Subject: Hexapod and test stand for our metrology hall

We build large positioning systems. Before delivery we must measure their accuracy under load, at the angle at which they will be installed. Please design a heavy-duty hexapod (a six-legged positioner) together with the test stand that lifts and tilts it. We expect to need two sets a year.

The hexapod carries 400 kg at any angle, upside down included. From its middle position it moves at least 100 mm each way across, 40 mm up and down, tips 12 degrees and turns 25 degrees. Supply a test load of 400 kg with it. The stand's bed will also carry other machines, up to 5,000 kg in all. The hexapod's seat on the bed must be flat within 0.2 mm.

For loading, the bed's surface comes down to 900 mm or less. The full lift takes no more than 3 minutes, and half a turn no more than 1 minute. The hall is clean, at about 20 °C. We can give 5.5 x 3 m of floor and 3.6 m of height while the load turns. Our crane lifts 10 t and must be able to move the whole stand. The floor is concrete and may be drilled.

There is a 400 V, 16 A five-pole socket. Our own hexapod controller gives 48 V, up to 30 A, and a bus on an M23 hybrid socket, and takes its stop signal by a four-pole M12 socket.

People walk round the stand, and we want no fence. Nothing may sink or turn when the power fails. With the bed level and fully lowered, a foot must have 120 mm of room under it (ISO 13854).

Your works is that of a special-machine builder: moulding, casting, forging, printing and extrusion from outside, and in-house sheet metal, turning, gear cutting, grinding, electronics, welding with stress relief, and a gantry mill with a table of 3,000 x 1,500 mm.

The designer's answer:

**What hangs on the tilt axis**

The heaviest case is 5,000 kg on the bed. The cradle is estimated at 5,100 kg and the two carriages at 940 kg, so the lift moves 11,040 kg, or 108 kN. The hexapod's worst case is 400 kg lying nearly on its side. Two sets a year rule out patterns and moulds: large pieces are cut plate and welded tube.

**Layout**

| Choice | Taken | Rejected, and why |
|---|---|---|
| Cradle support | a column at each end | One column with a cantilever: 99 kN x 1.87 m = 185 kN m in its guides, against 17 kN m in each of two |
| Height | lifting axis, 790 to 2,000 mm | Fixed axis: the cheeks swing on a radius of 1,224 mm and need 120 mm below, so the bed's face would stand at 1,374 mm |
| Lift | trapezoidal screws | Hydraulic cylinders: leakage lets them sink unless they are locked |
| Tilt | slewing rings with a pinion | Cylinders: no full turn |
| Cradle to rings | ball joint and dogs | Rigid bolting: carriages 3 mm out of level would force 0.8 mm of tilt across each 860 mm raceway |

**Lifting without sinking**

Each column has a Tr 60 x 9 screw and a 2.2 kW worm gear motor. With the table 95 mm off centre, the worse side carries about 55 kN. The drive gives 2π x 14.7 N m x 23 x 0.8 x 0.33 / 9 mm = 62 kN. That margin of a tenth is thin and rests on an assumed screw efficiency of 0.33, which has to be measured at full load before release; under 0.3 the lift needs stronger motors. The thread's lead angle is about 3 degrees, under the usual friction angle, so it locks itself. The screw hangs from a taper roller bearing and works in tension, at about 30 MPa in its top thread, so it cannot buckle. An unloaded safety nut follows 3 mm below the bronze nut.

The load hangs 339 mm inboard of the screw. Four runner blocks, in pairs 820 mm apart, take that moment: 51 kN x 339 / 820 / 2 = 10.5 kN each, against 78 kN rated. The screw takes its line from the rails: bearing cup, nut and foot bearing all shift or swivel, so head and foot plates can stay as welded.

**Turning it over**

A 1.1 kW brake motor, a 175 to 1 gearbox and a 24 to 164 tooth mesh give 7.4 x 1,196 x 0.88 = 7.8 kN m at 1.2 rpm. Hexapod and test load ask 4.2 kN m about the axis (427 kg m x 9.81). The cradle's own imbalance pulls the other way, since most of the bed hangs below the axis; what remains is to be measured. The 20 N m brake holds 20 x 1,196 = 24 kN m.

Each cradle end hangs in a spherical bearing on a 60 mm trunnion. At the far end of the idle side's float the trunnion sees 51 kN x 34 mm / 20,400 mm³ = 85 MPa. Two dogs at 200 mm radius pass the torque, 19.5 kN each. Three locked screws take up their play.

**A flat bed that fits the mill**

The bed is a closed box, 1,250 mm wide and 650 deep, with a 35 mm top. Between pivots 3,052 mm apart, 5,000 kg in the middle bends it by FL³/48EI = 0.02 mm (I = 5.9 x 10⁹ mm⁴). A solid slab 150 mm thick weighs 4.1 t and bends 17 times as much.

The round table is 2,000 mm over its flats, too wide for the mill. So the welded box stops short of it: it measures 2,766 x 1,440 mm over its laps and is milled in one set-up after stress relief. The two outer lobes are screwed on in half laps.

**Six struts**

At the middle position, equilibrium puts at most 0.63 of the moving weight on one strut: 0.63 x 500 kg x 9.81 = 3.1 kN. A frameless 2.4 N m motor sits directly on a 2 mm lead ball screw and gives 2π x 2.4 x 0.9 / 2 mm = 6.8 kN. A 5 mm lead would give 2.7 kN, too little without a gearbox. The brake of 3.2 N m holds 10 kN.

Turning the platform sets the stroke: 30 degrees needs +107 and -62 mm, and the struts have +110 and -65. Each universal joint runs on preloaded taper roller bearings, so it has no play when a strut's force changes sign. The rod may twist in its guide, which gives the freedom that two universal joints lack.

**Pieces, materials, processes**

| Family | Material | Process, and what it asks |
|---|---|---|
| Columns | S355 | cut plate and sawn tube, welded; both rail pads milled in one run, so the head plate stays behind their faces |
| Carriages, discs | S355 | cut, welded, stress-relieved; seats milled last |
| Cheeks, end plates | S355 | flame-cut, drilled; end plates faced on both sides |
| Coupling rings | S355 | flame-cut, then milled from both sides |
| Bed | S355 | cut, welded, milled |
| Guards | S355 | laser-cut sheet, rolled bands |
| Pinion | 16MnCr5 | hobbed, case-hardened, bore ground |
| Trunnions, forks, crosses | 42CrMo4 | turned or milled from heat-treated stock |
| Joint pins | 100Cr6 | turned, hardened, ground |
| Hexapod base, platform | 7075-T6 | routed from plate |
| Strut housings and guide tubes; rods | 6061-T6; stainless 304 | turned from bar |
| Test weights, 200 kg each | S355 | flame-cut, recesses milled |

Bought: rails, lift screws, gear motors, slewing rings, all rolling bearings, strut motors, brakes, ball screws, energy chains, slip ring, enclosure and switchgear.

**Power, cables and stopping**

The three motors draw 5 + 5 + 2.6 = 12.6 A from their inverters. Cables reach the left column through a floor duct, and the carriages through energy chains. The hexapod's feed passes a slip ring on the idle side, so the cradle can turn without end. Brakes and gate drivers have their own 48 V line, which no motor can feed back: when its contactor opens, the strut brakes close. A fail-safe PLC compares both lift encoders and stops at 3 mm of difference. Lift and tilt run only while a button is held.

**Assembly and service**

Rails and screws go on the columns first, then carriages, rings, tilt drive and discs. Coupling rings and cheeks follow. The idle cheek is pushed back along its float and the bed is craned in between. The hexapod, built aside, is set on two dowels; weights, cabinet and cables come last. The gear teeth are greased through a hatch in the guard, the rings through the carriages.

**Check against the brief**

| Target | Verdict |
|---|---|
| 400 kg at any angle | to be tested at the ends of travel; at the middle position the drives suffice, 3.1 of 6.8 kN |
| Travels | met on stroke: 110 mm, 50 mm, 15 and 30 degrees, each alone; joint swing to be tested |
| Test load 400 kg | met with 5 % over: two discs, 401 kg, plus 21 kg of shims |
| 5,000 kg on the bed | lifting it level, centred on the round table, takes 55 of 62 kN a side, to be confirmed by the screws' measured efficiency; tilting it is open, see below |
| Seat flat within 0.2 mm | to be tested |
| Bed at 900 mm | met, 820 |
| Lift 3 min, half turn 1 min | met by drive speed: 130 s and 25 s |
| 5.5 x 3 m, 3.6 m high | met: 4.91 x 2.45 m, 3.22 m |
| 10 t crane | mass met by estimate, 8.5 t; lifting in one piece missed, since the columns can swing on the ball joints. A removable braced frame must first lock the columns to each other; its strength has to be worked out, and its mass adds to the 8.5 t |
| 400 V, 16 A | not shown: the inverters' mains current can exceed the motors' 12.6 A, and the 24 V supply adds to it. The sum has to be worked out from their data sheets; above 16 A, the PLC must keep lift and tilt from running together |
| 48 V feed and stop signal | plugs met; current with all struts at full force to be tested |
| No fence | missed: lift and tilt need a held button, but nothing senses a person in the swing. Safety laser scanners on the columns must stop lift, tilt and hexapod when someone comes near; their field has to be worked out from the stopping distance, the held buttons must move outside it, and passers-by may halt a run |
| No sinking or turning | to be tested: the lift screws lock themselves, brakes hold tilt and struts |
| 120 mm under the bed | met: the lower end stops hold the axis at 790 mm, which leaves 790 - 630 = 160 over the bare floor and 160 - 30 = 130 over the cable duct. Buffers pressed flat take 5 of that, which leaves 125. Stops 30 mm lower would leave only 100 there |

Weak spots:
- A 5,000 kg load can be tilted only if load and cradle together balance within 7.8 kN m. That puts their shared imbalance within 160 mm of the axis, counted on the load's weight. We still have to ask where the machines' centres of gravity lie; beyond that limit they need counterweights or a stronger tilt drive, which the model lacks. The tilt inverter stops and closes the brake once its motor passes rated torque, so that a worse-balanced load cannot run away. Only turning back may take more, up to 1.3 times rated (1 / 0.88²), since friction in the gears helps to hold a top-heavy load on its way out and hinders it on its way back.
- The tall cheeks, not the hexapod, set the height needed for turning.
- Only control keeps the two carriages level.
- The universal joints have no stops of their own; the controller limits them. Whether their forks can touch within the struts' strokes must be worked out before release.

The scanners and the lifting frame are still missing from the model that follows. Without them someone could be hurt, so we will not release the stand until both are in.

design.py (build123d, millimetres) builds the pieces and their assembly, and ends with product, the parts list, where each made piece names the folder of its shop programs. Its other words: bodies: what moves as one, the first standing still; joins: how the copies of a body hold; joints: a tree, each at 0 in the pose drawn; flexible: thin and springy; stops: copies that meet at the end of a range; loops: pins that close a linkage; couples: gears, screws, belts and cables; cables: drawn only; order: each copy with the way it comes from, and how far; show: about six seconds of the product at work; stands: false if it is held, hung or bolted down; mounted: what a wall, door or bench holds; carries: the load of its use; yearly: how many are made in a year; spec: the ratings, loads, sizes and flows of such a product; drives: what moves each axis; tools: tool points with their payload. Part 1 of 6:

FILE: design.py
"""Heavy-duty hexapod with two test weights, on a two-column lift and tilt stand."""
import math

from build123d import *


# ---------------------------------------------------------------- threads (ISO 261, ISO 273, ISO 4762)
PITCH = {3: 0.5, 4: 0.7, 5: 0.8, 6: 1, 8: 1.25, 10: 1.5, 12: 1.75, 16: 2, 20: 2.5, 24: 3}
CORE = {3: 2.5, 4: 3.3, 5: 4.2, 6: 5, 8: 6.8, 10: 8.5, 12: 10.2, 16: 14, 20: 17.5, 24: 21}
CLEAR = {3: 3.4, 4: 4.5, 5: 5.5, 6: 6.6, 8: 9, 10: 11, 12: 13.5, 16: 17.5, 20: 22, 24: 25}
HEAD = {3: 5.5, 4: 7, 5: 8.5, 6: 10, 8: 13, 10: 16, 12: 18, 16: 24, 20: 30}
COUNTERBORE = {4: 8, 6: 11, 12: 20, 16: 26, 20: 33}
FINE = 1.5  # pitch of the large fine threads
COUNTERSINK, LEAD_IN = 2.24, 0.5  # head of ISO 10642 over its thread; chamfer of a pilot bore
KEY_PLAY = 0.06  # of a parallel key in its hub, D10
DRILL_POINT = 0.3  # length of a drill's point, over its diameter
DOWEL_TIGHT, DOWEL_PLAY = 0.02, 0.03  # a dowel's holes are reamed under and over its size
DOWEL_SLOT = 16  # the second dowel of a pair goes into a slot so long, which points at the first
SEAT_SINK, SPIGOT_PLAY, SEAT_R = 3, 0.1, 10  # seats in a weldment are milled so deep once it is stress-relieved
RUN_OUT = 3  # pitches of core hole under a blind thread
EDGE_BREAK, LIGHT_BREAK = 0.5, 0.3  # chamfers on the edges of steel and of aluminium plates that a hand meets; drawn on thin sheet only


def polar(radius, angle):
    return radius * math.cos(math.radians(angle)), radius * math.sin(math.radians(angle))


def bolt_circle(diameter, count, start=0):
    return [polar(diameter / 2, start + 360 * k / count) for k in range(count)]


def corners(x, y):
    return [(x, y), (-x, y), (-x, -y), (x, -y)]


# ---------------------------------------------------------------- axes
AXIS_Z = 1150
AXIS_LOW, AXIS_HIGH = 790, 2000  # at the lower stops a foot has 130 between the cradle and the floor duct, or 125 with the buffers pressed flat
TILT = 43

# ---------------------------------------------------------------- column: origin on the floor under its screw, x outward
COLUMN_X = 1865
FOOT_T, FOOT_IN, FOOT_OUT = 20, -365, 565
FOOT_Y = 740
NOTCH_X, NOTCH_Y = -150, 300  # leaves the floor free under the lowest part of the guard
ANCHORS = [(x, y) for x in (FOOT_IN + 50, FOOT_OUT - 40) for y in (-700, 700)]
ANCHOR_HOLE = 24
JACKS = [(x, y) for x in (FOOT_IN + 50, FOOT_OUT - 40) for y in (-645, 645)]
POCKET_W, POCKET_H, POCKET_WALL, POCKET_L = 180, 100, 6, 760  # tubes for a fork lift
POCKET_X, POCKET_Y = 115, 445
POST_W, POST_D, POST_WALL, POST_Y = 200, 120, 10, 170
VENT_D, VENT_Z = 8, 150  # for welding
HEAD_Z, HEAD_T = 2505, 30
POST_L = HEAD_Z - FOOT_T
HEAD_IN = -108  # behind the rail pads' faces, for the cutters' run-out
HEAD_OUTLINE = [(HEAD_IN, 235), (170, 390), (340, 390)]  # one half
BRACE_W, BRACE_WALL = 100, 5
BRACE_FOOT, BRACE_TOP = Vector(430, POCKET_Y, FOOT_T + POCKET_H), Vector(275, 330, HEAD_Z)
BRACE_L = (BRACE_TOP - BRACE_FOOT).length
LUG_R, LUG_HOLE, LUG_T = 42, 36, 15
HEAD_LUG, BRACE_LUG = (30, 278), 65
DUCT_W, DUCT_H, DUCT_FROM, DUCT_L, DUCT_X = 50, 40, 110, 820, 20  # along the brace
DUCT_SCREWS = (DUCT_FROM + 100, DUCT_FROM + DUCT_L - 100)
FLOOR_Y, FLOOR_DUCT_L, FLOOR_DUCT_W, FLOOR_DUCT_TOP, FLOOR_DUCT_H, FLOOR_DUCT_WALL = 590, 2860, 80, 40, 30, 1.5  # from column to column
STRAP_W, STRAP_Y, STRAP_LAP = 16, 32, 24  # a strap at each end of the duct is screwed to the foot
STRAP_SCREWS = [(FOOT_IN + STRAP_LAP / 2, s * (FLOOR_Y + STRAP_Y)) for s in (-1, 1)]
TIE_W, TIE_T, TIE_X, TIE_HOLE_Y = 60, 50, 78, 80  # steel end stops between the posts
TIE_L = 2 * POST_Y - POST_D
BUFFER_D, BUFFER_H, BUFFER_POCKET, BUFFER_PROUD = 40, 30, 46, 5  # sinks into its pocket until both bracket sides lie on the tie
BUFFER_Z = TIE_T + BUFFER_PROUD - BUFFER_H
HOLDER_W, HOLDER_H, HOLDER_T, HOLDER_Y = 40, 40, 10, -50  # stands on the tie, between the bracket sides
LIMIT_D, LIMIT_L, LIMIT_GAP = 18, 60, 3  # the limit switch sees a bracket side pass by, before that meets the buffer

# profile rail, size 45 (ISO 12090-1)
PAD_W, PAD_T = 70, 15
RAIL_W, RAIL_H, RAIL_L, RAIL_Z, RAIL_PITCH, RAIL_SINK = 45, 38, 2400, 95, 105, 17
RAIL_HOLES = [(RAIL_PITCH * k, 0) for k in range(-11, 12)]
BLOCK_H, BLOCK_W, BLOCK_L, BLOCK_Z = 60, 120, 140, 410
BLOCK_HOLES = corners(40, 50)
PAD_X = -POST_W / 2 - PAD_T
CARRIAGE_X = PAD_X - BLOCK_H + SEAT_SINK  # its back

# lift screw Tr 60 x 9 (ISO 2904), hung from a taper roller bearing 30310
LIFT_D, LIFT_LEAD = 60, 9
LIFT_FOOT_D, LIFT_JOURNAL, LIFT_DRIVE_D, LIFT_PIN_D = 40, 50, 42, 10
THRUST_BORE = 50  # bore
THRUST_OD = 110  # outside diameter
THRUST_T = 29.25  # width in all, back to back
THRUST_B = 27  # width of the inner ring
THRUST_CW = 23  # width of the outer ring
THRUST_RI = 2.5  # inner ring: corner radius at the back, smallest
THRUST_RO = 2.0  # outer ring: corner radius at the back, smallest
THRUST_ROLLER = 14.1  # roller diameter, middle
THRUST_N = 15  # rollers
THRUST_ANGLE = 13.134  # outer raceway from the axis
THRUST_LEAN = 11.177  # roller axis from the shaft's axis
THRUST_APEX = -187.496  # height where the cones meet
THRUST_S = 206.35  # from there to the roller's middle
THRUST_Z = 2530  # the bearing's seat; the lock nut stands above the cup's rim, for a hook spanner
# thrust ball bearing 51210, which holds the screw down
COUNTER_BORE = 50  # bore of the shaft washer
COUNTER_OD = 78  # outside diameter of the housing washer
COUNTER_H = 22  # height
COUNTER_HB = 52  # bore of the housing washer, clear of the shaft
COUNTER_R = 1  # smallest corner radius of the washers
COUNTER_BALL = 11.906  # ball diameter
COUNTER_N = 15  # balls
BACKING_T = 6.5  # washer between it and the shoulder of the screw
LIFT_LOCK_D, LIFT_LOCK_H, LIFT_LOCK_THREAD = 75, 25, 28  # lock nut KMT 10, which sets the two bearings against each other
CUP_D, CUP_WEB, CUP_HOLE, CUP_FLANGE_D, CUP_RISE = 140, 50, 60, 210, 25
CUP_SKIRT, CUP_RELIEF_D, CUP_RELIEF = CUP_WEB + COUNTER_H + BACKING_T, 92, 3
CUP_CIRCLE = 180
CUP_SCREWS, CUP_THREAD = bolt_circle(CUP_CIRCLE, 4, 45), 24
WORM_Z = HEAD_Z + HEAD_T + CUP_RISE
STEADY_D, STEADY_H, STEADY_FLANGE_D, STEADY_FLANGE_T, STEADY_BORE = 60, 70, 130, 15, 44
STEADY_BUSH_L, STEADY_PLAY, STEADY_SCREWS = 40, 0.2, bolt_circle(100, 4, 45)
NUT_D, NUT_L, NUT_FLANGE_D, NUT_FLANGE_T, NUT_FLATS = 88, 90, 146, 25, 90
NUT_SCREWS, SAFETY_PINS, WEAR_GAP = corners(20, 55), [(-37, 0), (37, 0)], 3
WEAR_D, WEAR_L, WEAR_X, WEAR_BELOW = 12, 65, -58, 14  # this switch opens when the nut has worn by 2

# Head plate, foot plate and nut shelf stay as welded, so the screw takes its line from the rails alone. The cup's ball-shaped flange lies in a
# conical ring that slides on the head plate, and is clamped with the carriage at the top; the steady is clamped with the carriage at the bottom.
# The nut's ball-shaped collar swivels and slides under the shelf for good
CUP_CONE, CUP_RING_BORE, CUP_RING_T, CUP_SHIFT = 15, 146, 4, 4  # the cone's slope; the ring's thickness at its bore; each way
STEADY_SHIFT, LARGE_WASHER, SWIVEL_WASHER_H = 3, (10.5, 30, 2.5), 7  # ISO 7093; DIN 6319 C in G
NUT_CONE, NUT_BALL_R, NUT_COLLAR_D, NUT_CONTACT, NUT_DROP, NUT_SHIFT = 30, 80, 68, 17, 24, 1.5  # contact and flange lie so far under the shelf
NUT_SEAT_BORE, NUT_SEAT_T = 66, 19
SHOULDER_D, SHOULDER_L, SHOULDER_THREAD = 16, 50, 18  # ISO 7379

# grease nipple M8 x 1 (DIN 71412 A)
NIPPLE_D = 8  # thread, major diameter
NIPPLE_DEEP = 5.5  # length of the thread
NIPPLE_AF = 9  # hexagon, across flats
NIPPLE_BODY = 3  # height of the hexagon
NIPPLE_ANGLE = 0  # the head's lean from the thread's axis
NIPPLE_Z = 3  # height at which the head's axis leaves the thread's
NIPPLE_OUT = 0  # along the head's axis to its foot
NIPPLE_HEAD = 6.5  # diameter of the head's bead, which the coupler grips
NIPPLE_THREAD, GREASE_WAY = 8, 7  # its hole

# worm gear motor and encoder on the head
WORM_W, WORM_H, WORM_OFFSET, WORM_AXIS, WORM_FLANGE_X = 200, 138, 110, 80, 145
WORM_WHEEL_D, WORM_WHEEL_T = 170, 34
WORM_RECESS_D, WORM_RECESS = 96, 30  # in the output flange, over the lock nut
BRIDGE_POSTS, BRIDGE_H, BRIDGE_T = [(-68, -45), (68, -45), (0, 68)], 85, 4
COUPLING_L, COUPLING_SCREWS = 34, (6, 28)  # bellows coupling under the encoder
ENCODER_D, ENCODER_H, ENCODER_PILOT, ENCODER_SCREWS = 58, 45, 36, bolt_circle(48, 3, 30)
SIGN_L, SIGN_H, SIGN_D, SIGN_WALL, SIGN_Z = 500, 100, 30, 2, 60
SIGN_SCREWS, SIGN_ACCESS = [(-70, -25), (70, -25)], 12

# ---------------------------------------------------------------- carriage: origin on the tilt axis, z toward the cradle
PLATE_T, PLATE_R, PLATE_FLAT = 40, 520, 475
BLOCK_SEATS, BLOCK_SEAT_W, BLOCK_SEAT_L = corners(POST_Y, BLOCK_Z), BLOCK_W + 10, BLOCK_L + 10
PLATE_BLOCK_HOLES = [(x + v, y + u) for x, y in BLOCK_SEATS for u, v in BLOCK_HOLES]
PLATE_SINK = 16
BRACKET_T, BRACKET_GAP, BRACKET_L, BRACKET_LOW, BRACKET_RISE = 20, 150, 380, -270, 200
SHELF_T, SHELF_Z, SHELF_IN, SHELF_OUT = 40, -130, -100, 60  # rests on the nut's seat
CHAIN_W, CHAIN_T, CHAIN_X, CHAIN_LINK, CHAIN_SIDE, CHAIN_BAR = 70, 35, 135, 44, 10, 4
CHAIN_TURN, CHAIN_STOP = {"right": 10, "left": 18}, 20  # from link to link: in the loop, and at most
CHAIN_DOWN, CHAIN_RISE = {"right": 9, "left": 11}, 3  # straight links under the fixed end; the moving end has so many fewer
CHAIN_MOVING_Z, CHAIN_SCREWS = AXIS_Z + BRACKET_LOW + 12, (CHAIN_SIDE / 2, CHAIN_W - CHAIN_SIDE / 2)
CHAIN_FIXED_Z = CHAIN_MOVING_Z + CHAIN_RISE * CHAIN_LINK
CHAIN_MOVING_Y = {side: way * (BRACKET_GAP / 2 + BRACKET_T + CHAIN_T / 2) for side, way in (("right", 1), ("left", -1))}
CHAIN_FIXED_Y = {side: y - CHAIN_LINK / math.tan(math.radians(CHAIN_TURN[side] / 2)) for side, y in CHAIN_MOVING_Y.items()}
ARM_W, ARM_T, ARM_RISE = 50, 10, 10
ARM_TAPPED, ARM_EARTH = [(x, -ARM_RISE) for x in CHAIN_SCREWS], (120, 0)
GUARD_R, GUARD_W, GUARD_T, GUARD_LIP, NOSE_R = 605, 64, 4, 8, 215
GUARD_BACK_R, GUARD_FACE_R, SEAL_IN, SEAL_OUT, SEAL_T = 445, 535, 532, 597, 3  # no finger passes between face and disc
GUARD_ACCESS, GUARD_ACCESS_D = [p for p in PLATE_BLOCK_HOLES if math.hypot(*p) > GUARD_BACK_R], 24
HATCH_X, HATCH, HATCH_WINDOW, HATCH_SCREWS = 532, (108, 190), (92, 140), corners(38, 83)  # in the guard's back, to see and grease the teeth

# four-point slewing ring and its pinion
MODULE, RING_TEETH, PINION_TEETH, BACKLASH = 6, 164, 24, 0.3
PINION_X = -MODULE * (RING_TEETH + PINION_TEETH) / 2
RING_BORE, RING_RACE, RING_OD, RING_H, RING_STEP, RING_SINK = 750, 860, 970, 56, 10, 21
RING_Z, RING_SEAT_D, RING_INNER_CIRCLE = PLATE_T - SEAT_SINK, RING_RACE + 10, 792
PLATE_SPIGOT_D, DISC_SPIGOT_D = RING_BORE - SPIGOT_PLAY, RING_RACE + 2 - SPIGOT_PLAY  # centre the inner and the outer ring
RING_INNER_BOLTS, RING_OUTER_BOLTS, RING_NIPPLES = bolt_circle(RING_INNER_CIRCLE, 12), bolt_circle(914, 12, 15), bolt_circle(RING_INNER_CIRCLE, 2, 45)
PINION_BORE, PINION_L, PINION_FACE, PINION_HUB, PINION_BLEND = 60, 80, 44, 90, 3
PINION_KEY, PINION_KEYWAY = (18, 11, 63), 34.4  # DIN 6885 A
END_WASHER_D, END_WASHER_T = 70, 12
GEARBOX_PILOT, GEARBOX_FLANGE_D, GEARBOX_FLANGE_T = 180, 400, 20
GEARBOX_BOLTS, GEARBOX_SEAT_D = bolt_circle(350, 8, 22.5), GEARBOX_FLANGE_D + 4
TILT_MOTOR_AT = (-36, 375, -235)

# slip ring and absolute encoder on the idle side
HUB_D, HUB_BORE, HUB_L, HUB_FLANGE_D, HUB_FLANGE_T, HUB_SLOT = 40, 26, 80, 80, 12, 8
HUB_SCREWS, HUB_THREAD, HUB_SEAT_D, HUB_WAY = bolt_circle(62, 3), 12, HUB_FLANGE_D + 4, 50
SLIP_D, SLIP_L, SLIP_SCREWS, SLIP_THREAD = 80, 100, [(0, -52), (0, 52)], 16
ANGLE_RING_D, READER_GAP = 81, 0.8
READER_SCREWS, READER_THREAD, READER_WAY, READER_WAY_D = [(58, -14), (58, 14)], 8, (52, 60), 14

# ---------------------------------------------------------------- cradle: x along the axis, y across the bed, z its normal
DISC_D, DISC_T, DISC_SINK, DISC_Z = 1060, 27, 16, RING_Z + RING_H
DISC_ACCESS, DISC_ACCESS_D = polar(RING_INNER_CIRCLE / 2, 78), 30  # in the cheek's window; passes over each screw of the inner ring
RIB_T, RIB_FROM, RIB_L, RIB_H, RIB_TIP, RIB_COUNT = 20, 270, 160, 70, 40, 6
COUPLING_OD, COUPLING_T, COUPLING_GAP = 520, 95, 8
COUPLING_Z = DISC_Z + DISC_T + COUPLING_GAP
COUPLING_BOLTS, COUPLING_THREAD = [polar(215, a) for a in range(135, 406, 45)], 35
COUPLING_DOWELS, COUPLING_DOWEL_D, COUPLING_DOWEL_L = [polar(215, a) for a in (22.5, 157.5)], 20, 60

# Each end of the cradle hangs in a spherical plain bearing GE 60 (ISO 12240-1) on its disc's trunnion, and two dogs pass the torque.
# So the slewing rings need not be in line
PIVOT_BORE, PIVOT_OD, PIVOT_B, PIVOT_C, PIVOT_BALL = 60, 90, 44, 36, 80
SUPPORT_D, SUPPORT_T = 75, 3  # DIN 988; two on each side of the bearing fix the driven end
FLOAT = 2 * SUPPORT_T
TRUNNION_FLANGE_D, TRUNNION_FLANGE_T, TRUNNION_SINK, TRUNNION_SHOULDER, TRUNNION_L = 160, 20, 6, 25, 88
TRUNNION_Z, TRUNNION_SCREWS, TRUNNION_SCREW_Z = DISC_Z + DISC_T - TRUNNION_SINK, bolt_circle(130, 8, 22.5), 10
SHAFT_CLIP_Z, SHAFT_CLIP_T, SHAFT_GROOVE_D, SHAFT_GROOVE_W = TRUNNION_SHOULDER + PIVOT_B + 2 * FLOAT, 2, 57, 2.15  # DIN 471
PIVOT_Z = TRUNNION_Z + TRUNNION_SHOULDER + FLOAT + PIVOT_B / 2
PIVOT_FLOOR, PIVOT_SHOULDER_D, PIVOT_SEAT = PIVOT_Z - PIVOT_C / 2 - COUPLING_Z, 82, PIVOT_OD - 0.02  # M7
BORE_CLIP_T, BORE_GROOVE_D, BORE_GROOVE_W = 3, 93.5, 3.15  # DIN 472
COUPLING_ROOM_D, COUPLING_WEB = 170, (15, 67)  # recesses from both sides leave this web for the bearing
DOG_W, DOG_H, DOG_SINK, DOG_SLOT_L, DOGS = 60, 40, 10, 84, [(0, -200), (0, 200)]
DOG_SEAT_PLAY, DOG_SLOT_PLAY = 0.12, 0.24  # a dog is screwed fast in the disc's seat, and slides in the coupling ring's slot
DOG_FLANKS = DOG_W - DOG_SEAT_PLAY
DOG_SLOT_W, DOG_SLOT = DOG_FLANKS + DOG_SLOT_PLAY, 30

SETTING_L, SETTING_W, SETTING_T, SETTING_HOLE = 146, 70, 30, 125
SETTING_SIDE, SETTING_TOP, SETTING_GAP = 190, 300, 12
CHEEK_T, CHEEK_W, CHEEK_TOP, CHEEK_EAR_W, CHEEK_EAR, CHEEK_NECK = 50, 800, 1155, 850, 995, 950
CHEEK_SINK, CHEEK_CENTRE_HOLE = 30, 250
CHEEK_EYE, CHEEK_EYE_D, CHEEK_HOLES, CHEEK_HOLE_D = 860, 250, [(x, 1100) for x in (-375, 0, 375)], 50
WINDOW_W, WINDOW_LOW, WINDOW_HIGH = 270, 230, 635
WING_ROOT, WING_TIP = 90, 10
END_T, END_W, END_LOW, END_SINK = 37, 1400, -630, 20
END_BOLT_X, END_BOLTS_Y, END_MIDDLE_Y = 660, (-20, -95, -170, -430, -505, -580), -300
END_CABLE, CONDUIT_D, CONDUIT_WALL = (0, -90), 50, 3  # the cable's way into the bed
CONDUIT_BORE, SLEEVE_L = CONDUIT_D - 2 * CONDUIT_WALL, 20
PLATE_X = COLUMN_X + CARRIAGE_X  # outer faces, from the middle of the stand
DISC_X = PLATE_X - DISC_Z
CHEEK_X = PLATE_X - COUPLING_Z - COUPLING_T
BED_X = CHEEK_X - CHEEK_T - END_T
BED_W, BED_FACE, BED_LOW, BED_WALL = 1250, 30, -620, 15
BED_PLATE, BED_TOP_T = 40, 35  # milled bright
BED_UNDER = BED_FACE - BED_TOP_T
TABLE_X, TABLE_D, TABLE_FLATS, TABLE_BLEND = 95, 2070, 2000, 150
TABLE_SEAM = 620  # top, walls and floor are welded from plates that fit the cutting table
# The welded box is 2766 x 1440 and is milled in one set-up, lying on its floor. The round table's two lobes, their knees
# and the end plates are made on their own and screwed to it
LAP_FROM, LAP_TO, LAP_T, LAP_GAP = 650, 720, BED_TOP_T / 2, 2  # a half lap between top and lobe
LAP_SINK = 5  # recesses in the top's laps take the heads of the screws that hold the box for milling
# An end plate lies on the top's milled edge and on six spacers on the sill, which are ground to fit, so that it stands square with the face
SILL_W, SILL_H, WALL_SET_BACK, SPACER_D = 60, 50, 3, 40
EDGE_ROW, EDGE_SINK, EDGE_THREAD = range(-575, 576, 230), 17, 35  # M16
EDGE_TOP_SCREWS, EDGE_DOWELS = ([(y, BED_FACE - BED_TOP_T / 2) for y in row] for row in (EDGE_ROW, (-460, 460)))
EDGE_SILL_SCREWS = [(y, BED_LOW + SILL_H / 2) for y in EDGE_ROW]
EDGE_SCREWS = EDGE_TOP_SCREWS + EDGE_SILL_SCREWS
GRID, GRID_R = 132, 960  # M12 holes in triangles
GRID_HOLES = [p for j in range(-8, 9) for i in range(-8, 9) if math.hypot(*(p := (GRID * (i + j % 2 / 2), GRID * j * math.sqrt(3) / 2))) < GRID_R]
GRID_HOLES += [(x - TABLE_X, y) for x in (-1095, 1095) for y in range(-500, 501, 200)]
LAP_HOLES = [(x, y) for x, y in GRID_HOLES if LAP_FROM < abs(y) < LAP_TO]
LAP_SCREWS = [(x, y) for x, y in LAP_HOLES if y > 0 and abs(x) / GRID in (0, 2, 4, 5)]  # from below, into seven holes of that row
BED_CABLE, BED_CABLE_D = polar(610, 120), 30
BED_RIBS = (-950, TABLE_X - TABLE_SEAM, -110, 300, TABLE_X + TABLE_SEAM, 1050)
BED_RIB_W, BED_RIB_H = BED_W - 2 * BED_WALL, BED_UNDER - BED_LOW - BED_WALL
CONDUIT_END = BED_RIBS[2] - 25
GUSSET_X, GUSSET_OUT, GUSSET_H, APRON_T = 380, 260, 590, 6
CLEAT_W, CLEAT_L, CLEAT_Z = 60, 400, -240  # welded to the wall, inside each gusset
CLEAT_SCREWS = [(35, CLEAT_Z + z) for z in (-160, 0, 160)]

# ---------------------------------------------------------------- hexapod: origin on the bed, in the middle of the round table
BASE_R, BASE_CUT, BASE_T, BASE_OPENING, BASE_TURN = 612, 11.5, 60, 600, 60
BASE_SCREWS = [p for p in GRID_HOLES if abs(math.hypot(*p) - GRID * math.sqrt(7)) < 1] + bolt_circle(8 * GRID, 3, BASE_TURN)
BASE_SINK = 20
BASE_RING_R, BASE_RING_THREAD = 355, 16  # small holes round the opening; two of them take the bed's dowels
DOWEL_TURN = 30
BASE_DOWELS, BASE_TAPPED = bolt_circle(2 * BASE_RING_R, 2, DOWEL_TURN), [polar(BASE_RING_R, a) for a in (0, 60, 90, 150, 180, 240, 270, 300, 330)]
DOWEL_D, DOWEL_L, DOWEL_IN, LOAD_DOWEL_CIRCLE = 12, 40, 18, 400  # ISO 8734; they locate the base, and the load on the platform
DOWEL_OUT, DOWEL_VENT = DOWEL_L - DOWEL_IN, 10
CHANNEL_R, CHANNEL_W, CHANNEL_DEEP, BASE_CABLE_D, BASE_CABLE_R = 322, 20, 30, 18, 440  # cable ways under the base
BASE_CABLES, SPOKE_ROOTS = (bolt_circle(2 * r, 3, BASE_TURN) for r in (BASE_CABLE_R, CHANNEL_R))
BASE_SIDE = BASE_R * math.cos(math.radians(60 - BASE_CUT))
BAY_TURN, BAY_FROM, BAY_L, BAY_W, BAY_R, BAY_DEEP = 120, CHANNEL_R - CHANNEL_W / 2, 125, 150, 12, 45  # terminal bay in the rear side
PANEL_W, PANEL_H, PANEL_T, PANEL_SCREWS, PANEL_THREAD, SOCKET_D = 190, 56, 3, corners(85, 18), 10, 25
STRIP_R, STRIP_SCREWS, STRIP_EAR = CHANNEL_R + 25, [(-58, 0), (58, 0)], 12  # fuse block in the bay
FUSES, RELEASE_FUSE = (-45, -30, -15, 15, 30, 45), 0  # one for each strut and one for the release line, behind the connector panel
PLATFORM_R, PLATFORM_CUT, PLATFORM_T, PLATFORM_OPENING = 405, 19, 60, 260
PLATFORM_EYES, EYE_THREAD = bolt_circle(500, 3, 60), 24  # M12 for ring bolts
LOWER_R, LOWER_SPREAD, UPPER_R, UPPER_SPREAD = 520, 8, 320, 13
STRUT_L, STRUT_LEAD = 600, 2
STROKE_IN, STROKE_OUT = 65, 110  # for 110 across, 50 up, 15 degrees of tip and 30 of turn, each both ways
WEIGHT_D, WEIGHT_T, WEIGHT_BORE, WEIGHT_RECESS_D, WEIGHT_RECESS = 770, 60, 200, 70, 15
WEIGHT_TAPPED, WEIGHT_BOLTS, WEIGHT_EYES = bolt_circle(460, 3), bolt_circle(460, 3, 60), bolt_circle(620, 3)
WEIGHT_RIM_HOLES, RIM_THREAD = [a + 120 * k for k in range(3) for a in (18, 78, 108)], 20
SHIM_D, SHIM_BORE, SHIM_T = 745, 210, 10
PLATFORM_DOWELS, WEIGHT_DOWELS, SHIM_DOWELS = (bolt_circle(LOAD_DOWEL_CIRCLE, 2, DOWEL_TURN - 60 * k) for k in range(3))  # each lies turned by 60 degrees

# universal joint: origin where its axes cross. Each axis runs in two taper roller bearings 30202 (ISO 355), face to face.
# Two screw plugs centre the cross and preload the pair with 1.5 kN, so that it has no play, along the axis or across it
FORK_D, FORK_BALL_R, FORK_H, FORK_FLOOR, FORK_GAP = 80, 48, 58, 44, 48
EAR_W, EAR_R, EAR_BLEND, FORK_WELL_D, FORK_WELL = 36, 23, 8, 42, 49  # the other fork's ears swing through the well
FORK_PILOT_D, FORK_PILOT, FORK_SCREWS, FORK_SINK = 20, 4, corners(13, 25), 6.5
FORK_SEAT, FORK_PLATE_SINK = FORK_PILOT + 0.5, 12
PIN_D, JOINT_OD, JOINT_T, JOINT_B, JOINT_CW, JOINT_RACE, JOINT_ANGLE = 15, 35, 11.75, 11, 10, 27, 13
PIN_FIT, PIN_SEAT, THROUGH_PIN_L, HALF_PIN_L = PIN_D + 0.01, PIN_D - 0.02, 65, 26  # the pins are hardened and ground to m5
CROSS_W, CROSS_T, CROSS_CORNER, CROSS_BOSS_D, CROSS_BOSS = 44.5, 26, 8, 21, 2  # over the bosses, on which the inner rings bear
PLUG_X = CROSS_W / 2 + JOINT_T
SCREW_PLUG_D, SCREW_PLUG_T, SCREW_PLUG_KEY, SCREW_PLUG_SOCKET = 36, 10, 8, 5  # the crests of its thread in the ear are bored with the seat, and let the bearing pass
SCREW_PLUG_NOSE, SCREW_PLUG_RECESS_D, PLUG_LOCK_X = 2, 28, 38.5  # a set screw with a brass tip locks each plug
PLUG_LOCK_D = 4  # thread, major diameter
PLUG_LOCK_L = 5  # length with the tip
PLUG_LOCK_PITCH = 0.7  # thread pitch, coarse
PLUG_LOCK_KEY = 2  # hexagon socket, across flats
PLUG_LOCK_SOCKET = 1.5  # socket depth
PLUG_LOCK_TIP = 1.9  # tip diameter
PLUG_LOCK_OUT = 0.9  # how far the tip stands out
PLUG_LOCK_IN = 1  # how deep the tip sits in the screw

# strut: z along it from the lower joint, x toward its box
STRUT_D, CAP_NECK_D, CAP_FLANGE_Z, HOUSING_Z, GUIDE_Z, SPIGOT_D = 90, 68, 72, 80, 210, 70
CAP_TOP, CAP_POCKET_D, CAP_POCKET_Z, CAP_SLOT = 86, 34, 73, 8
TIE_SCREWS, TIE_HOLE = bolt_circle(80, 4, 45), 6.8
STRUT_FORK_SCREWS = [(y, x) for x, y in FORK_SCREWS]
FORK_THREAD, TIE_THREAD, KIT_THREAD, BRAKE_THREAD, COVER_THREAD, BOX_THREAD = 14.5, 14, 6.5, 8.5, 12, 11  # depths
KIT_SCREWS, KIT_T = [(0, -11), (0, 11)], 5  # encoder
BRAKE_D, BRAKE_L, BRAKE_BORE, BRAKE_SCREWS = 60, 28, 10, bolt_circle(52, 3, 60)
STATOR_D, STATOR_BORE, STATOR_Z, STACK, WINDING = 70, 51, 132, 35, 5
ROTOR_BORE, AIR_GAP, MOTOR_TORQUE = 40, 0.6, 2.4
HOUSING_BORE, WINDING_ROOM = STATOR_D + 0.05, 67
BEARING_Z, BEARING_OD, BEARING_ID, BEARING_B, BEARING_SHOULDER = 179, 35, 15, 11, 29  # 7202 pair
COVER_D, COVER_T, COVER_SCREWS = 56, 5, bolt_circle(45, 4, 45)
BEARING_MOUTH = BEARING_Z + 1  # the pair stands proud of its seat, so that the cover clamps the outer rings
SLEEVE_Z, SLEEVE_COLLAR_D, SLEEVE_NECK_D, SLEEVE_KEYWAY = STATOR_Z - 2, 44, 21, 9.8
ROTOR_KEY, ROTOR_KEY_Z, BRAKE_KEY, BRAKE_KEY_Z = (5, 5, 20), 150, (3, 3, 12), 97  # DIN 6885 A
BALL_SCREW_D, BALL_SCREW_END, BALL_SCREW_TOP = 20, 82, 428
SCREW_LOCK_D, SCREW_LOCK_H = 25, 9  # lock nut KMK 2
BALL_NUT_D, BALL_NUT_L, BALL_FLANGE_D, BALL_FLANGE_T, BALL_NUT_SINK = 32, 36, 56, 8, 4.4  # its body goes into the rod
ROD_SCREWS, ROD_THREAD, ROD_SPIGOT, ROD_CAP_SINK = bolt_circle(41, 6), 10, 8, 8  # six M4 clamp the nut, and six the cap, with 24 kN
RECESS_Z, GUIDE_SPIGOT, STOP_T = 205, 3, 3
GUIDE_D, GUIDE_BORE, GUIDE_CONE, GUIDE_TOP = 66, 58, (232, 252), 441
ROD_D, ROD_BORE, ROD_TOP, ROD_CAP_D = 50, 30, 522, 72
PISTON_D, PISTON_L, BAND_W, BAND_ROOT = 57, 10, 5.6, 55
BALL_NUT_Z = RECESS_Z + STOP_T + STROKE_IN
ROD_Z = BALL_NUT_Z + BALL_FLANGE_T
GUIDE_STOP = ROD_Z + PISTON_L + STOP_T + STROKE_OUT
BUSH_L, WIPER_T, WIPER_LIP = 30, 5, 49
SNAP_Z, SNAP_T, SNAP_W, SNAP_GROOVE_D, SNAP_GROOVE_W = GUIDE_STOP + BUSH_L, 1.5, 3.25, 59.8, 1.6  # snap ring SB 58 behind the bush
MAGNET_Z, MAGNET_W, MAGNET_T, MAGNET_ARC, MAGNET_COUNT = 304, 4, 2, 89, 4  # the arcs close to a ring, so the rod may stand at any angle
MAGNET_ROOT, MAGNET_GROOVE_W = 45, 4.15
GROOVE_W, GROOVE_R, GROOVE_X, GROOVE_TOP = 12, 4.5, 30.2, 423  # for the switch board
SWITCH_BOARD_L, SWITCH_BOARD_W, SWITCH_BOARD_T, SWITCH_BOARD_Z = 195, 10, 0.8, 323.5
SWITCH_OVER = 4  # a limit switch lies so far past its stop and sees the magnet from about 6 away
FLAT_X, BOX_Z, BOX_L, BOX_W, BOX_H = 41, 150, 112, 50, 33
BOX_ROOM, BOX_ROOM_W, BOX_WELL, BOX_FLOOR, BOX_LEDGE, BOX_R, LID_T = 100, 45, 76, 3, 6.4, 5, 2
BOX_SCREWS, BOX_WINDOW, BOX_WINDOW_X, BOX_GLAND, BOX_WIRE_D = [(-44, 0), (44, 0)], (16, 12), -29, (12, 16), 4
BOARD_L, BOARD_W, BOARD_T, BOARD_R, BOARD_SLOT = 98, 43, 1.6, 3, (8, 12)
PLUG_H, PLUG_PITCH, FEED_PIN, MOTOR_PIN = 16.5, 3.96, (-40, 16), (-30, -18.3)  # JST VH, mated, and the first pin of each
PLUG_TOP, PLUG_HOLE, FEED_POLES = BOX_LEDGE + BOARD_T + PLUG_H, 1.7, 5

# ---------------------------------------------------------------- cabinet: origin in the middle of its back, z to the front
CABINET_AT, CABINET_W, CABINET_D, DOOR_D, CABINET_T = (2170, -460, 1460), 600, 190, 20, 1.5
BUTTONS, SELECTOR_AT, OFF_AT = [(-179, -94), (77, 12), (178, 12), (77, -94), (178, -94)], (-127, -94), (-76, -94)
STOP_AT, MAIN_AT, DISPLAY_AT, LOCKS = (-134, -190), (124, -190), (-130, 38), [(-252, -156), (-252, 156)]
DISPLAY, DISPLAY_CUT, BUTTON_HOLE = (165, 97), (149, 82), 22.5
GLANDS = [(x, 110) for x in (-265, -225, -180, -135, 170, 215, 260, -90)]
GLANDS += [(237, 60), (-245, 60)]  # the hexapod's feed goes in and out
TOWER_AT, HOOK_X, HOOK_Z, HOOK_D = (-230, 60), 200, 30, 8
HOOK_FOOT, HOOK_H, HOOK_LEAN, HOOK_R, HOOK_KNEE, HOOK_BELOW, HOOK_THREAD = 100, 105, 15, 16, 20, 12, 24
LEDGE_X, LEDGE_W, LEDGE_T, LEDGE_SCREWS = 40, 200, 10, [(x, z) for x in (-70, 70) for z in (40, 140)]
STAY_X, STAY_W, STAY_SCREWS = 10, 120, [(-35, 35), (35, 35)]
VENTS_Y, VENT_DEPTH, VENT_W, VENT_CUT = (-110, 170), 92, 150, 125  # fan and outlet in the far side
EARTH_AT, DOOR_EARTH_AT, EARTH_H = (284, -215), (260, -150), 16  # M6 weld studs on the hinge side
LIP_W, LIP_H, GASKET_W, GASKET_T, CAM_L = 18, 15, 7, 5, 37  # the lip presses 30 % into the door's gasket, and the cams catch behind it
HINGES_Y, HINGE_SCREWS = (-200, 200), [(y, z) for y in (-15, 15) for z in (CABINET_D - 12, CABINET_D + 9)]
MOUNT_W, MOUNT_T, MOUNT_Z, MOUNT_SCREWS = 540, 4, 14, corners(250, 250)
INVERTERS, INVERTER_SCREWS = [(x, 150) for x in (-110, 0, 110)], [(0, -95), (0, 95)]
RESISTOR_AT, CHOPPER_AT = (-190, 150), (195, 150)  # take what the tilt motor and the struts give back
DIN_RAILS, DIN_L, DIN_SCREWS = (-30, MAIN_AT[1]), 460, (-220, 220)  # EN 60715 TH 35
INVERTER_TAPPED = [(x + u, y + v) for x, y in (*INVERTERS, RESISTOR_AT, CHOPPER_AT) for u, v in INVERTER_SCREWS]
DIN_TAPPED = [(x, y) for y in DIN_RAILS for x in DIN_SCREWS]


# ================================================================ geometry that follows from the sizes
def brace_plane(side):
    """A brace's own frame, from the middle of its foot; side -1 carries the cable duct."""
    foot, top = (Vector(p.X, side * p.Y, p.Z) for p in (BRACE_FOOT, BRACE_TOP))
    return Plane(foot, x_dir=Vector(0, 1, 0).cross(top - foot), z_dir=top - foot)


def brace_level(side):
    """The upright, seen from the brace: the normal of both its cuts."""
    plane = brace_plane(side)
    return Vector(plane.x_dir.Z, plane.y_dir.Z, plane.z_dir.Z)


def on_brace(x, y, height):
    """Where the line through (x, y) of the duct brace's section passes a height."""
    plane = brace_plane(-1)
    start = plane.from_local_coords((x, y, 0))
    return start + plane.z_dir * ((height - start.Z) / plane.z_dir.Z)


ARM_L = on_brace(-BRACE_W / 2, 0, CHAIN_FIXED_Z + ARM_RISE).X - CHAIN_X
ARM_MITRE = math.degrees(math.atan((BRACE_TOP.X - BRACE_FOOT.X) / (BRACE_TOP.Z - BRACE_FOOT.Z)))
LEDGE_Z, STAY_Z = CABINET_AT[2] - CABINET_W / 2 - LEDGE_T, CABINET_AT[2] + CABINET_W / 2
LEDGE_REACH, STAY_REACH = (math.floor(10 * (on_brace(0, -BRACE_W / 2, z).Y - CABINET_AT[1]) - 2) / 10 for z in (LEDGE_Z, STAY_Z))
NOSE_TURN = math.degrees(math.asin((GUARD_R - NOSE_R) / -PINION_X))  # where the guard leaves its circle
APRON_L = math.hypot(GUSSET_OUT, GUSSET_H) - 40

LOWER_Z = BASE_T + FORK_H
STRUT_SPAN = math.dist(polar(LOWER_R, LOWER_SPREAD), polar(UPPER_R, 60 - UPPER_SPREAD))
UPPER_Z = LOWER_Z + math.sqrt(STRUT_L**2 - STRUT_SPAN**2)
PLATFORM_Z = UPPER_Z + FORK_H
HANDS = [1 if k % 2 else -1 for k in range(6)]
LOWER_JOINTS = [Vector(*polar(LOWER_R, BASE_TURN + 120 * (k // 2) + hand * LOWER_SPREAD), LOWER_Z) for k, hand in enumerate(HANDS)]
UPPER_JOINTS = [Vector(*polar(UPPER_R, BASE_TURN + 120 * (k // 2) + hand * (60 - UPPER_SPREAD)), UPPER_Z) for k, hand in enumerate(HANDS)]
STRUT_WAYS = [(high - low).normalized() for low, high in zip(LOWER_JOINTS, UPPER_JOINTS)]
STRUT_INWARD = [Vector(0, 0, hand).cross(way).normalized() for hand, way in zip(HANDS, STRUT_WAYS)]


def fork_holes(joints):
    """The screws of the six forks that stand on a plate."""
    return [(at.X + x * way.X - y * way.Y, at.Y + x * way.Y + y * way.X) for at, way in zip(joints, STRUT_INWARD) for x, y in FORK_SCREWS]


# ================================================================ features
UP = (Align.CENTER, Align.CENTER, Align.MIN)
DOWN = (Align.CENTER, Align.CENTER, Align.MAX)


def half_section(points):
    """A turned piece's half section, as (diameter, z). A point with a third number is reached over a ball, whose centre lies at that z."""
    with BuildSketch(Plane.XZ) as sketch:
        with BuildLine():
            for (d0, z0, *_), (d1, z1, *centre) in zip(points, [*points[1:], points[0]]):
                start, end = Vector(d0 / 2, z0), Vector(d1 / 2, z1)
                if centre:
                    middle = Vector(0, centre[0])
                    ThreePointArc(start, middle + (start + end - middle * 2).normalized() * (end - middle).length, end)
                else:
                    Line(start, end)
        make_face()
    return sketch.sketch


def on_ball(radius, d):
    """How far a ball's circle of a diameter lies from its centre."""
    return math.sqrt(radius**2 - d**2 / 4)


def rounds(d, z0, z1, points=((0, 0),), plane=Plane.XY, mode=Mode.ADD):
    """Round bosses from z0 to z1 on a plane."""
    with Locations(*[plane.location * Pos(x, y, min(z0, z1)) for x, y in points]):
        Cylinder(d / 2, abs(z1 - z0), align=UP, mode=mode)


def holes(d, z0, z1, points=((0, 0),), plane=Plane.XY):
    rounds(d, z0, z1, points, plane, Mode.SUBTRACT)


def block(x0, x1, y0, y1, z0, z1, mode=Mode.ADD):
    with Locations(((x0 + x1) / 2, (y0 + y1) / 2, (z0 + z1) / 2)):
        Box(abs(x1 - x0), abs(y1 - y0), abs(z1 - z0), mode=mode)


def blind_threads(size, depth, points, plane):
    """Tapped holes that go into a face, with the core hole under them."""
    holes(size, -depth, 0, points, plane)
    holes(CORE[size], -depth - RUN_OUT * PITCH[size], 0, points, plane)


def pilot_bore(face, inward):
    """Takes a fork's pilot; as (diameter, z)."""
    return [(FORK_PILOT_D + 2 * LEAD_IN, face), (FORK_PILOT_D, face + inward * LEAD_IN), (FORK_PILOT_D, face + inward * FORK_SEAT)]


def bored(profile, points=((0, 0),)):
    """Bores of a stepped profile, as (diameter, z)."""
    with BuildPart(mode=Mode.PRIVATE) as bore:
        revolve(half_section([(0, profile[0][1]), *profile] + [(0, profile[-1][1])] * (profile[-1][0] > 0)), Axis.Z)
    with Locations(*points):
        add(bore.part, mode=Mode.SUBTRACT)


def reamer_pilot(d):
    """The stock drill that goes ahead of a reamer."""
    return round(2 * d) / 2 - (0.2 if d < 13 else 0.5)


def dowel_bore(d, face, inward, depth):
    """A blind reamed hole that ends in its drill's point; as (diameter, z)."""
    drill = reamer_pilot(d)
    return [(size, face + inward * z) for size, z in ((d, 0), (d, depth), (drill, depth), (0, depth + DRILL_POINT * drill))]


def dowel_slot(at, angle, z0, z1):
    with BuildSketch(level(z0), mode=Mode.PRIVATE) as outline:
        with Locations(at):
            SlotOverall(DOWEL_SLOT, DOWEL_D + DOWEL_PLAY, rotation=angle)
    extrude(outline.sketch, z1 - z0, mode=Mode.SUBTRACT)


def counterbored(size, thickness, sink, points):
    holes(CLEAR[size], 0, thickness, points)
    holes(COUNTERBORE[size], thickness - sink, thickness, points)


def pockets(width, length, z0, z1, points):
    with BuildSketch(level(z0), mode=Mode.PRIVATE) as outline:
        with Locations(*points):
            RectangleRounded(width, length, SEAT_R)
    extrude(outline.sketch, z1 - z0, mode=Mode.SUBTRACT)


def rim_edges(plate):
    """The outline's edges on both faces of a flat piece."""
    return [edge for face in plate.faces().filter_by(Plane.XY) for edge in face.outer_wire().edges()]


def grease_hole(face, depth, points=((0, 0),)):
    holes(NIPPLE_D, -NIPPLE_THREAD, 0, points, face)
    holes(GREASE_WAY, -depth, 0, points, face)


def mirrored(points):
    return [(x, -y) for x, y in points]


def level(z):
    return Plane.XY.offset(z)


def underside(z):
    """A face that looks down; its points are mirrored in y."""
    return Plane((0, 0, z), x_dir=(1, 0, 0), z_dir=(0, 0, -1))


def side_face(x, z=0):
    """A face that looks along +x, with its own x up the piece."""
    return Plane((x, 0, z), x_dir=(0, 0, 1), z_dir=(1, 0, 0))


def hollow_section(w, h, wall):
    """Cold-formed tube to EN 10219."""
    with BuildSketch() as sketch:
        RectangleRounded(w, h, 2 * wall)
        RectangleRounded(w - 2 * wall, h - 2 * wall, wall, mode=Mode.SUBTRACT)
    return sketch.sketch


def teardrop(big, small):
    """A circle on the tilt axis, drawn out to one on the pinion."""
    turn = math.degrees(math.asin((big - small) / -PINION_X))
    (x0, y0), (x1, y1) = polar(big, 90 + turn), polar(small, 90 + turn)
    with BuildSketch() as sketch:
        with BuildLine():
            ThreePointArc((x0, -y0), (big, 0), (x0, y0))
            Line((x0, y0), (PINION_X + x1, y1))
            ThreePointArc((PINION_X + x1, y1), (PINION_X - small, 0), (PINION_X + x1, -y1))
            Line((PINION_X + x1, -y1), (x0, -y0))
        make_face()
    return sketch.sketch


def half_tooth(teeth, radius):
    """Half the angle that an involute tooth of 20 degrees takes up at a radius."""
    pitch, angle = MODULE * teeth / 2, math.radians(20)
    lean = math.acos(min(pitch * math.cos(angle) / radius, 1))
    return math.degrees((math.pi * MODULE / 2 - BACKLASH) / (2 * pitch) + math.tan(angle) - angle - math.tan(lean) + lean)


def ring_teeth():
    """The first tooth lies on +x."""
    flank = [(r, half_tooth(RING_TEETH, r)) for r in (MODULE * (RING_TEETH / 2 + k) for k in (-1.25, 0, 1))]
    tooth = [(r, -a) for r, a in flank] + flank[::-1]
    with BuildSketch() as sketch:
        Polygon(*[polar(r, a + 360 * k / RING_TEETH) for k in range(RING_TEETH) for r, a in tooth], align=None)
    return sketch.sketch


def pinion_teeth():
    """Involute flanks on the root fillets that the hob leaves; they run out past the blank."""
    pitch, step = MODULE * PINION_TEETH / 2, 360 / PINION_TEETH
    base, root, tip = pitch * math.cos(math.radians(20)), pitch - 1.25 * MODULE, pitch + 1.1 * MODULE
    flank = [(r, half_tooth(PINION_TEETH, r)) for r in (base + (tip - base) * (k / 5)**1.5 for k in range(6))]
    blend = [(r, flank[0][1] + math.degrees(out * MODULE / r)) for r, out in ((root, 0.37), (root + 0.15 * MODULE, 0.125))] + flank[:1]
    with BuildSketch() as sketch:
        with BuildLine():
            for k in range(PINION_TEETH):
                for side in (-1, 1):
                    ThreePointArc(*[polar(r, k * step + side * a) for r, a in blend])
                    Spline(*[polar(r, k * step + side * a) for r, a in flank])
                Line(*[polar(tip, k * step + side * flank[-1][1]) for side in (-1, 1)])
                ThreePointArc(*[polar(root, k * step + a) for a in (blend[0][1], step / 2, step - blend[0][1])])
        make_face()
    return sketch.sketch


def cut_triangle(radius, cut, turn):
    """A triangle whose corners are cut off."""
    return [polar(radius, turn + 120 * k + side * cut) for k in range(3) for side in (-1, 1)]


def key_seat(key, shaft, z):
    """The seat of a parallel key, on a shaft's +x side."""
    with BuildSketch(side_face(shaft / 2 - key_depth(key), z)) as sketch:
        SlotOverall(key[2], key[0])
    return sketch.sketch


def key_depth(key):
    return {3: 1.8, 5: 3, 12: 5, 18: 7}[key[0]]  # DIN 6885


# ================================================================ column
def make_foot_plate():
    half = [(FOOT_OUT, FOOT_Y), (FOOT_IN, FOOT_Y), (FOOT_IN, NOTCH_Y), (NOTCH_X, NOTCH_Y)]
    with BuildPart() as foot:
        with BuildSketch() as outline:
            Polygon(*half, *[(x, -y) for x, y in reversed(half)], align=None)
            fillet(outline.vertices(), 20)
        extrude(amount=FOOT_T)
        holes(ANCHOR_HOLE, 0, FOOT_T, ANCHORS)
        holes(16, 0, FOOT_T, JACKS)
        holes(10, 0, FOOT_T, STEADY_SCREWS)
        holes(5, 0, FOOT_T, STRAP_SCREWS)
    return foot.part


def make_fork_pocket():
    with BuildPart() as tube:
        extrude(hollow_section(POCKET_W, POCKET_H, POCKET_WALL), POCKET_L / 2, both=True)
    return tube.part

def make_post():
    with BuildPart() as post:
        extrude(hollow_section(POST_W, POST_D, POST_WALL), POST_L)
        holes(VENT_D, POST_D / 2 - POST_WALL, POST_D / 2, [(0, VENT_Z)], Plane.XZ)
    return post.part


def brace(side, screws):
    with BuildPart() as tube:
        extrude(hollow_section(BRACE_W, BRACE_W, BRACE_WALL), BRACE_L + BRACE_W, both=True)
        split(bisect_by=Plane((0, 0, 0), z_dir=brace_level(side)), keep=Keep.TOP)
        split(bisect_by=Plane((0, 0, BRACE_L), z_dir=brace_level(side)), keep=Keep.BOTTOM)
        holes(5, BRACE_W / 2 - BRACE_WALL, BRACE_W / 2, screws, Plane.XZ)
    return tube.part


def make_duct_brace():
    return brace(-1, [(DUCT_X, z) for z in DUCT_SCREWS])


def make_plain_brace():
    return brace(1, [(0, DUCT_SCREWS[0])])  # a vent for welding


def make_head_plate():
    with BuildPart() as head:
        with BuildSketch() as outline:
            Polygon(*[(x, -y) for x, y in HEAD_OUTLINE], *reversed(HEAD_OUTLINE), align=None)
            fillet(outline.vertices(), 10)
        extrude(amount=HEAD_T)
        holes(CUP_D + 2 * CUP_SHIFT + 2, 0, HEAD_T)
        holes(10 + 2 * CUP_SHIFT, 0, HEAD_T, CUP_SCREWS)
    return head.part


def make_lifting_lug():
    with BuildPart() as lug:
        with BuildSketch():
            Circle(LUG_R)
            Rectangle(2 * LUG_R, LUG_R, align=(Align.CENTER, Align.MAX))
            Circle(LUG_HOLE / 2, mode=Mode.SUBTRACT)
        extrude(amount=LUG_T)
    return lug.part


def make_rail_pad():
    with BuildPart() as pad:
        Box(RAIL_L, PAD_W, PAD_T, align=UP)
        holes(12, 0, PAD_T, RAIL_HOLES)
    return pad.part


def make_stop_tie():
    with BuildPart() as tie:
        Box(TIE_W, TIE_L, TIE_T, align=UP)
        holes(BUFFER_POCKET, BUFFER_Z, TIE_T, [(0, TIE_HOLE_Y)])
        holes(8, 0, BUFFER_Z, [(0, TIE_HOLE_Y)])
    return tie.part


def make_switch_holder():
    with BuildPart() as holder:
        Box(HOLDER_W, HOLDER_H, HOLDER_T, align=DOWN)
        holes(LIMIT_D, -HOLDER_T, 0)
    return holder.part


def make_chain_arm():
    skew = ARM_W / 2 * math.tan(math.radians(ARM_MITRE))
    with BuildPart() as arm:
        with BuildSketch():
            Polygon((0, -ARM_W / 2), (ARM_L - skew, -ARM_W / 2), (ARM_L + skew, ARM_W / 2), (0, ARM_W / 2), align=None)
        extrude(amount=ARM_T)
        holes(5, 0, ARM_T, ARM_TAPPED)
        holes(6, 0, ARM_T, [ARM_EARTH])
    return arm.part


def cabinet_carrier(width, reach, screws):
    with BuildPart() as plate:
        with BuildSketch() as outline:
            Rectangle(width, front := max(z for _, z in screws) + 25, align=(Align.CENTER, Align.MAX))
            Rectangle(width, reach, align=(Align.CENTER, Align.MIN))
            fillet([v for v in outline.vertices() if abs(v.Y + front) < 1], 10)
        extrude(amount=LEDGE_T)
        holes(8, 0, LEDGE_T, [(x, -z) for x, z in screws])
    return plate.part


def make_cabinet_ledge():
    return cabinet_carrier(LEDGE_W, LEDGE_REACH, LEDGE_SCREWS)


def make_cabinet_stay():
    return cabinet_carrier(STAY_W, STAY_REACH, STAY_SCREWS)


CUP_SLOPE, CUP_BALL_R = math.tan(math.radians(CUP_CONE)), CUP_CIRCLE / 2 / math.sin(math.radians(CUP_CONE))
CUP_RING_RIM = CUP_RING_T + (CUP_FLANGE_D - 6 - CUP_RING_BORE) / 2 * CUP_SLOPE
CUP_RING_INSIDE = [(CUP_FLANGE_D - 6, CUP_RING_RIM), (CUP_RING_BORE, CUP_RING_T), (CUP_RING_BORE, 0)]


def make_cup_ring():
    with BuildPart() as ring:
        revolve(half_section([(CUP_FLANGE_D, 0), (CUP_FLANGE_D, CUP_RING_RIM), *CUP_RING_INSIDE]), Axis.Z)
        holes(10 + CUP_RING_BORE - CUP_D, 0, CUP_RING_RIM, CUP_SCREWS)
    return ring.part


CUP_H = WORM_Z - THRUST_Z
CUP_CENTRE = CUP_H - CUP_RISE + CUP_RING_T + (CUP_CIRCLE - CUP_RING_BORE) / 2 * CUP_SLOPE + on_ball(CUP_BALL_R, CUP_CIRCLE)
CUP_OUTSIDE = [(CUP_D - 2, -CUP_SKIRT), (CUP_D, 1 - CUP_SKIRT), (CUP_D, CUP_CENTRE - on_ball(CUP_BALL_R, CUP_D)),
               (CUP_FLANGE_D, CUP_CENTRE - on_ball(CUP_BALL_R, CUP_FLANGE_D), CUP_CENTRE), (CUP_FLANGE_D, CUP_H)]
CUP_SEAT = THRUST_OD - 0.04  # P7
CUP_INSIDE = [(CUP_SEAT + 2, CUP_H), (CUP_SEAT, CUP_H - 1), (CUP_SEAT, 0), (CUP_RELIEF_D, 0), (CUP_RELIEF_D, -CUP_RELIEF), (CUP_HOLE, -CUP_RELIEF)]
CUP_UNDER = [(COUNTER_OD + 3, -CUP_SKIRT), (COUNTER_OD + 1, 1 - CUP_SKIRT), (COUNTER_OD + 1, -CUP_WEB), (CUP_HOLE, -CUP_WEB)]
CUP_NIPPLE = side_face(CUP_D / 2, 10 - CUP_WEB)  # under the head plate; feeds both bearings


def make_thrust_cup():
    with BuildPart() as cup:
        revolve(half_section(CUP_OUTSIDE + CUP_INSIDE + CUP_UNDER[::-1]), Axis.Z)
        grease_hole(CUP_NIPPLE, CUP_D / 2)
        holes(CLEAR[10], CUP_H - CUP_RISE, CUP_H, CUP_SCREWS)
    return cup.part


STEADY_OUTSIDE = [(STEADY_FLANGE_D, 0), (STEADY_FLANGE_D, STEADY_FLANGE_T), (STEADY_D, STEADY_FLANGE_T), (STEADY_D, STEADY_H - 1), (STEADY_D - 2, STEADY_H)]
STEADY_INSIDE = [(STEADY_BORE + 2, STEADY_H), (STEADY_BORE, STEADY_H - 1), (STEADY_BORE, STEADY_H - STEADY_BUSH_L), (LIFT_FOOT_D + 1, STEADY_H - STEADY_BUSH_L), (LIFT_FOOT_D + 1, 0)]


def make_screw_steady():
    with BuildPart() as steady:
        revolve(half_section(STEADY_OUTSIDE + STEADY_INSIDE), Axis.Z)
        holes(10 + 2 * STEADY_SHIFT, 0, STEADY_FLANGE_T, STEADY_SCREWS)
    return steady.part


def make_encoder_bridge():
    with BuildPart() as bridge:
        with BuildSketch():
            Polygon(*BRIDGE_POSTS, align=None)
            offset(amount=16)
            Circle(ENCODER_PILOT / 2 + 0.15, mode=Mode.SUBTRACT)
        extrude(amount=BRIDGE_T)
        holes(CLEAR[6], 0, BRIDGE_T, BRIDGE_POSTS)
        holes(CLEAR[3], 0, BRIDGE_T, ENCODER_SCREWS)
    return bridge.part


def make_sign_bar():
    with BuildPart() as bar:
        extrude(Plane.YZ * hollow_section(SIGN_H, SIGN_D, SIGN_WALL), SIGN_L / 2, both=True)
        holes(CLEAR[6], -SIGN_D / 2, 0, SIGN_SCREWS)
        holes(SIGN_ACCESS, 0, SIGN_D / 2, SIGN_SCREWS)
    return bar.part


# ================================================================ carriage
def carriage_plate(driven):
    with BuildPart() as plate:
        with BuildSketch():
            Circle(PLATE_R)
            if driven:
                with Locations((PINION_X, 0)):
                    Circle(NOSE_R)
                split(bisect_by=Plane.YZ.offset(PLATE_FLAT), keep=Keep.BOTTOM)  # room for the hatch
            Rectangle(4 * PLATE_R, 2 * PLATE_FLAT, mode=Mode.INTERSECT)
        extrude(amount=PLATE_T)
        holes(RING_SEAT_D, RING_Z, PLATE_T)
        rounds(PLATE_SPIGOT_D, RING_Z, PLATE_T)
        pockets(BLOCK_SEAT_W, BLOCK_SEAT_L, 0, SEAT_SINK, BLOCK_SEATS)
        counterbored(12, PLATE_T, PLATE_SINK, PLATE_BLOCK_HOLES)
        holes(20, 0, PLATE_T, RING_INNER_BOLTS)
        grease_hole(underside(0), PLATE_T, mirrored(RING_NIPPLES))
        if driven:
            holes(GEARBOX_SEAT_D, 0, SEAT_SINK, [(PINION_X, 0)])
            holes(GEARBOX_PILOT, 0, PLATE_T, [(PINION_X, 0)])
            holes(16, 0, PLATE_T, [(PINION_X + x, y) for x, y in GEARBOX_BOLTS])
        else:
            holes(HUB_WAY, 0, PLATE_T)
            holes(READER_WAY_D, 0, PLATE_T, [READER_WAY])
            blind_threads(6, SLIP_THREAD, SLIP_SCREWS, underside(0))
            blind_threads(3, READER_THREAD, READER_SCREWS, level(PLATE_T))
    return plate.part


def make_drive_carriage():
    return carriage_plate(True)


def make_idle_carriage():
    return carriage_plate(False)


BRACKET_TAPPED = [(CHAIN_X + x - CARRIAGE_X, CHAIN_MOVING_Z - AXIS_Z) for x in CHAIN_SCREWS]


def make_bracket_side():
    with BuildPart() as side:
        with BuildSketch():
            Polygon((0, BRACKET_LOW), (BRACKET_L, BRACKET_LOW), (BRACKET_L, 0), (BRACKET_RISE, 0), (20, BRACKET_RISE), (0, BRACKET_RISE), align=None)
        extrude(amount=BRACKET_T)
        holes(5, 0, BRACKET_T, BRACKET_TAPPED)
    return side.part
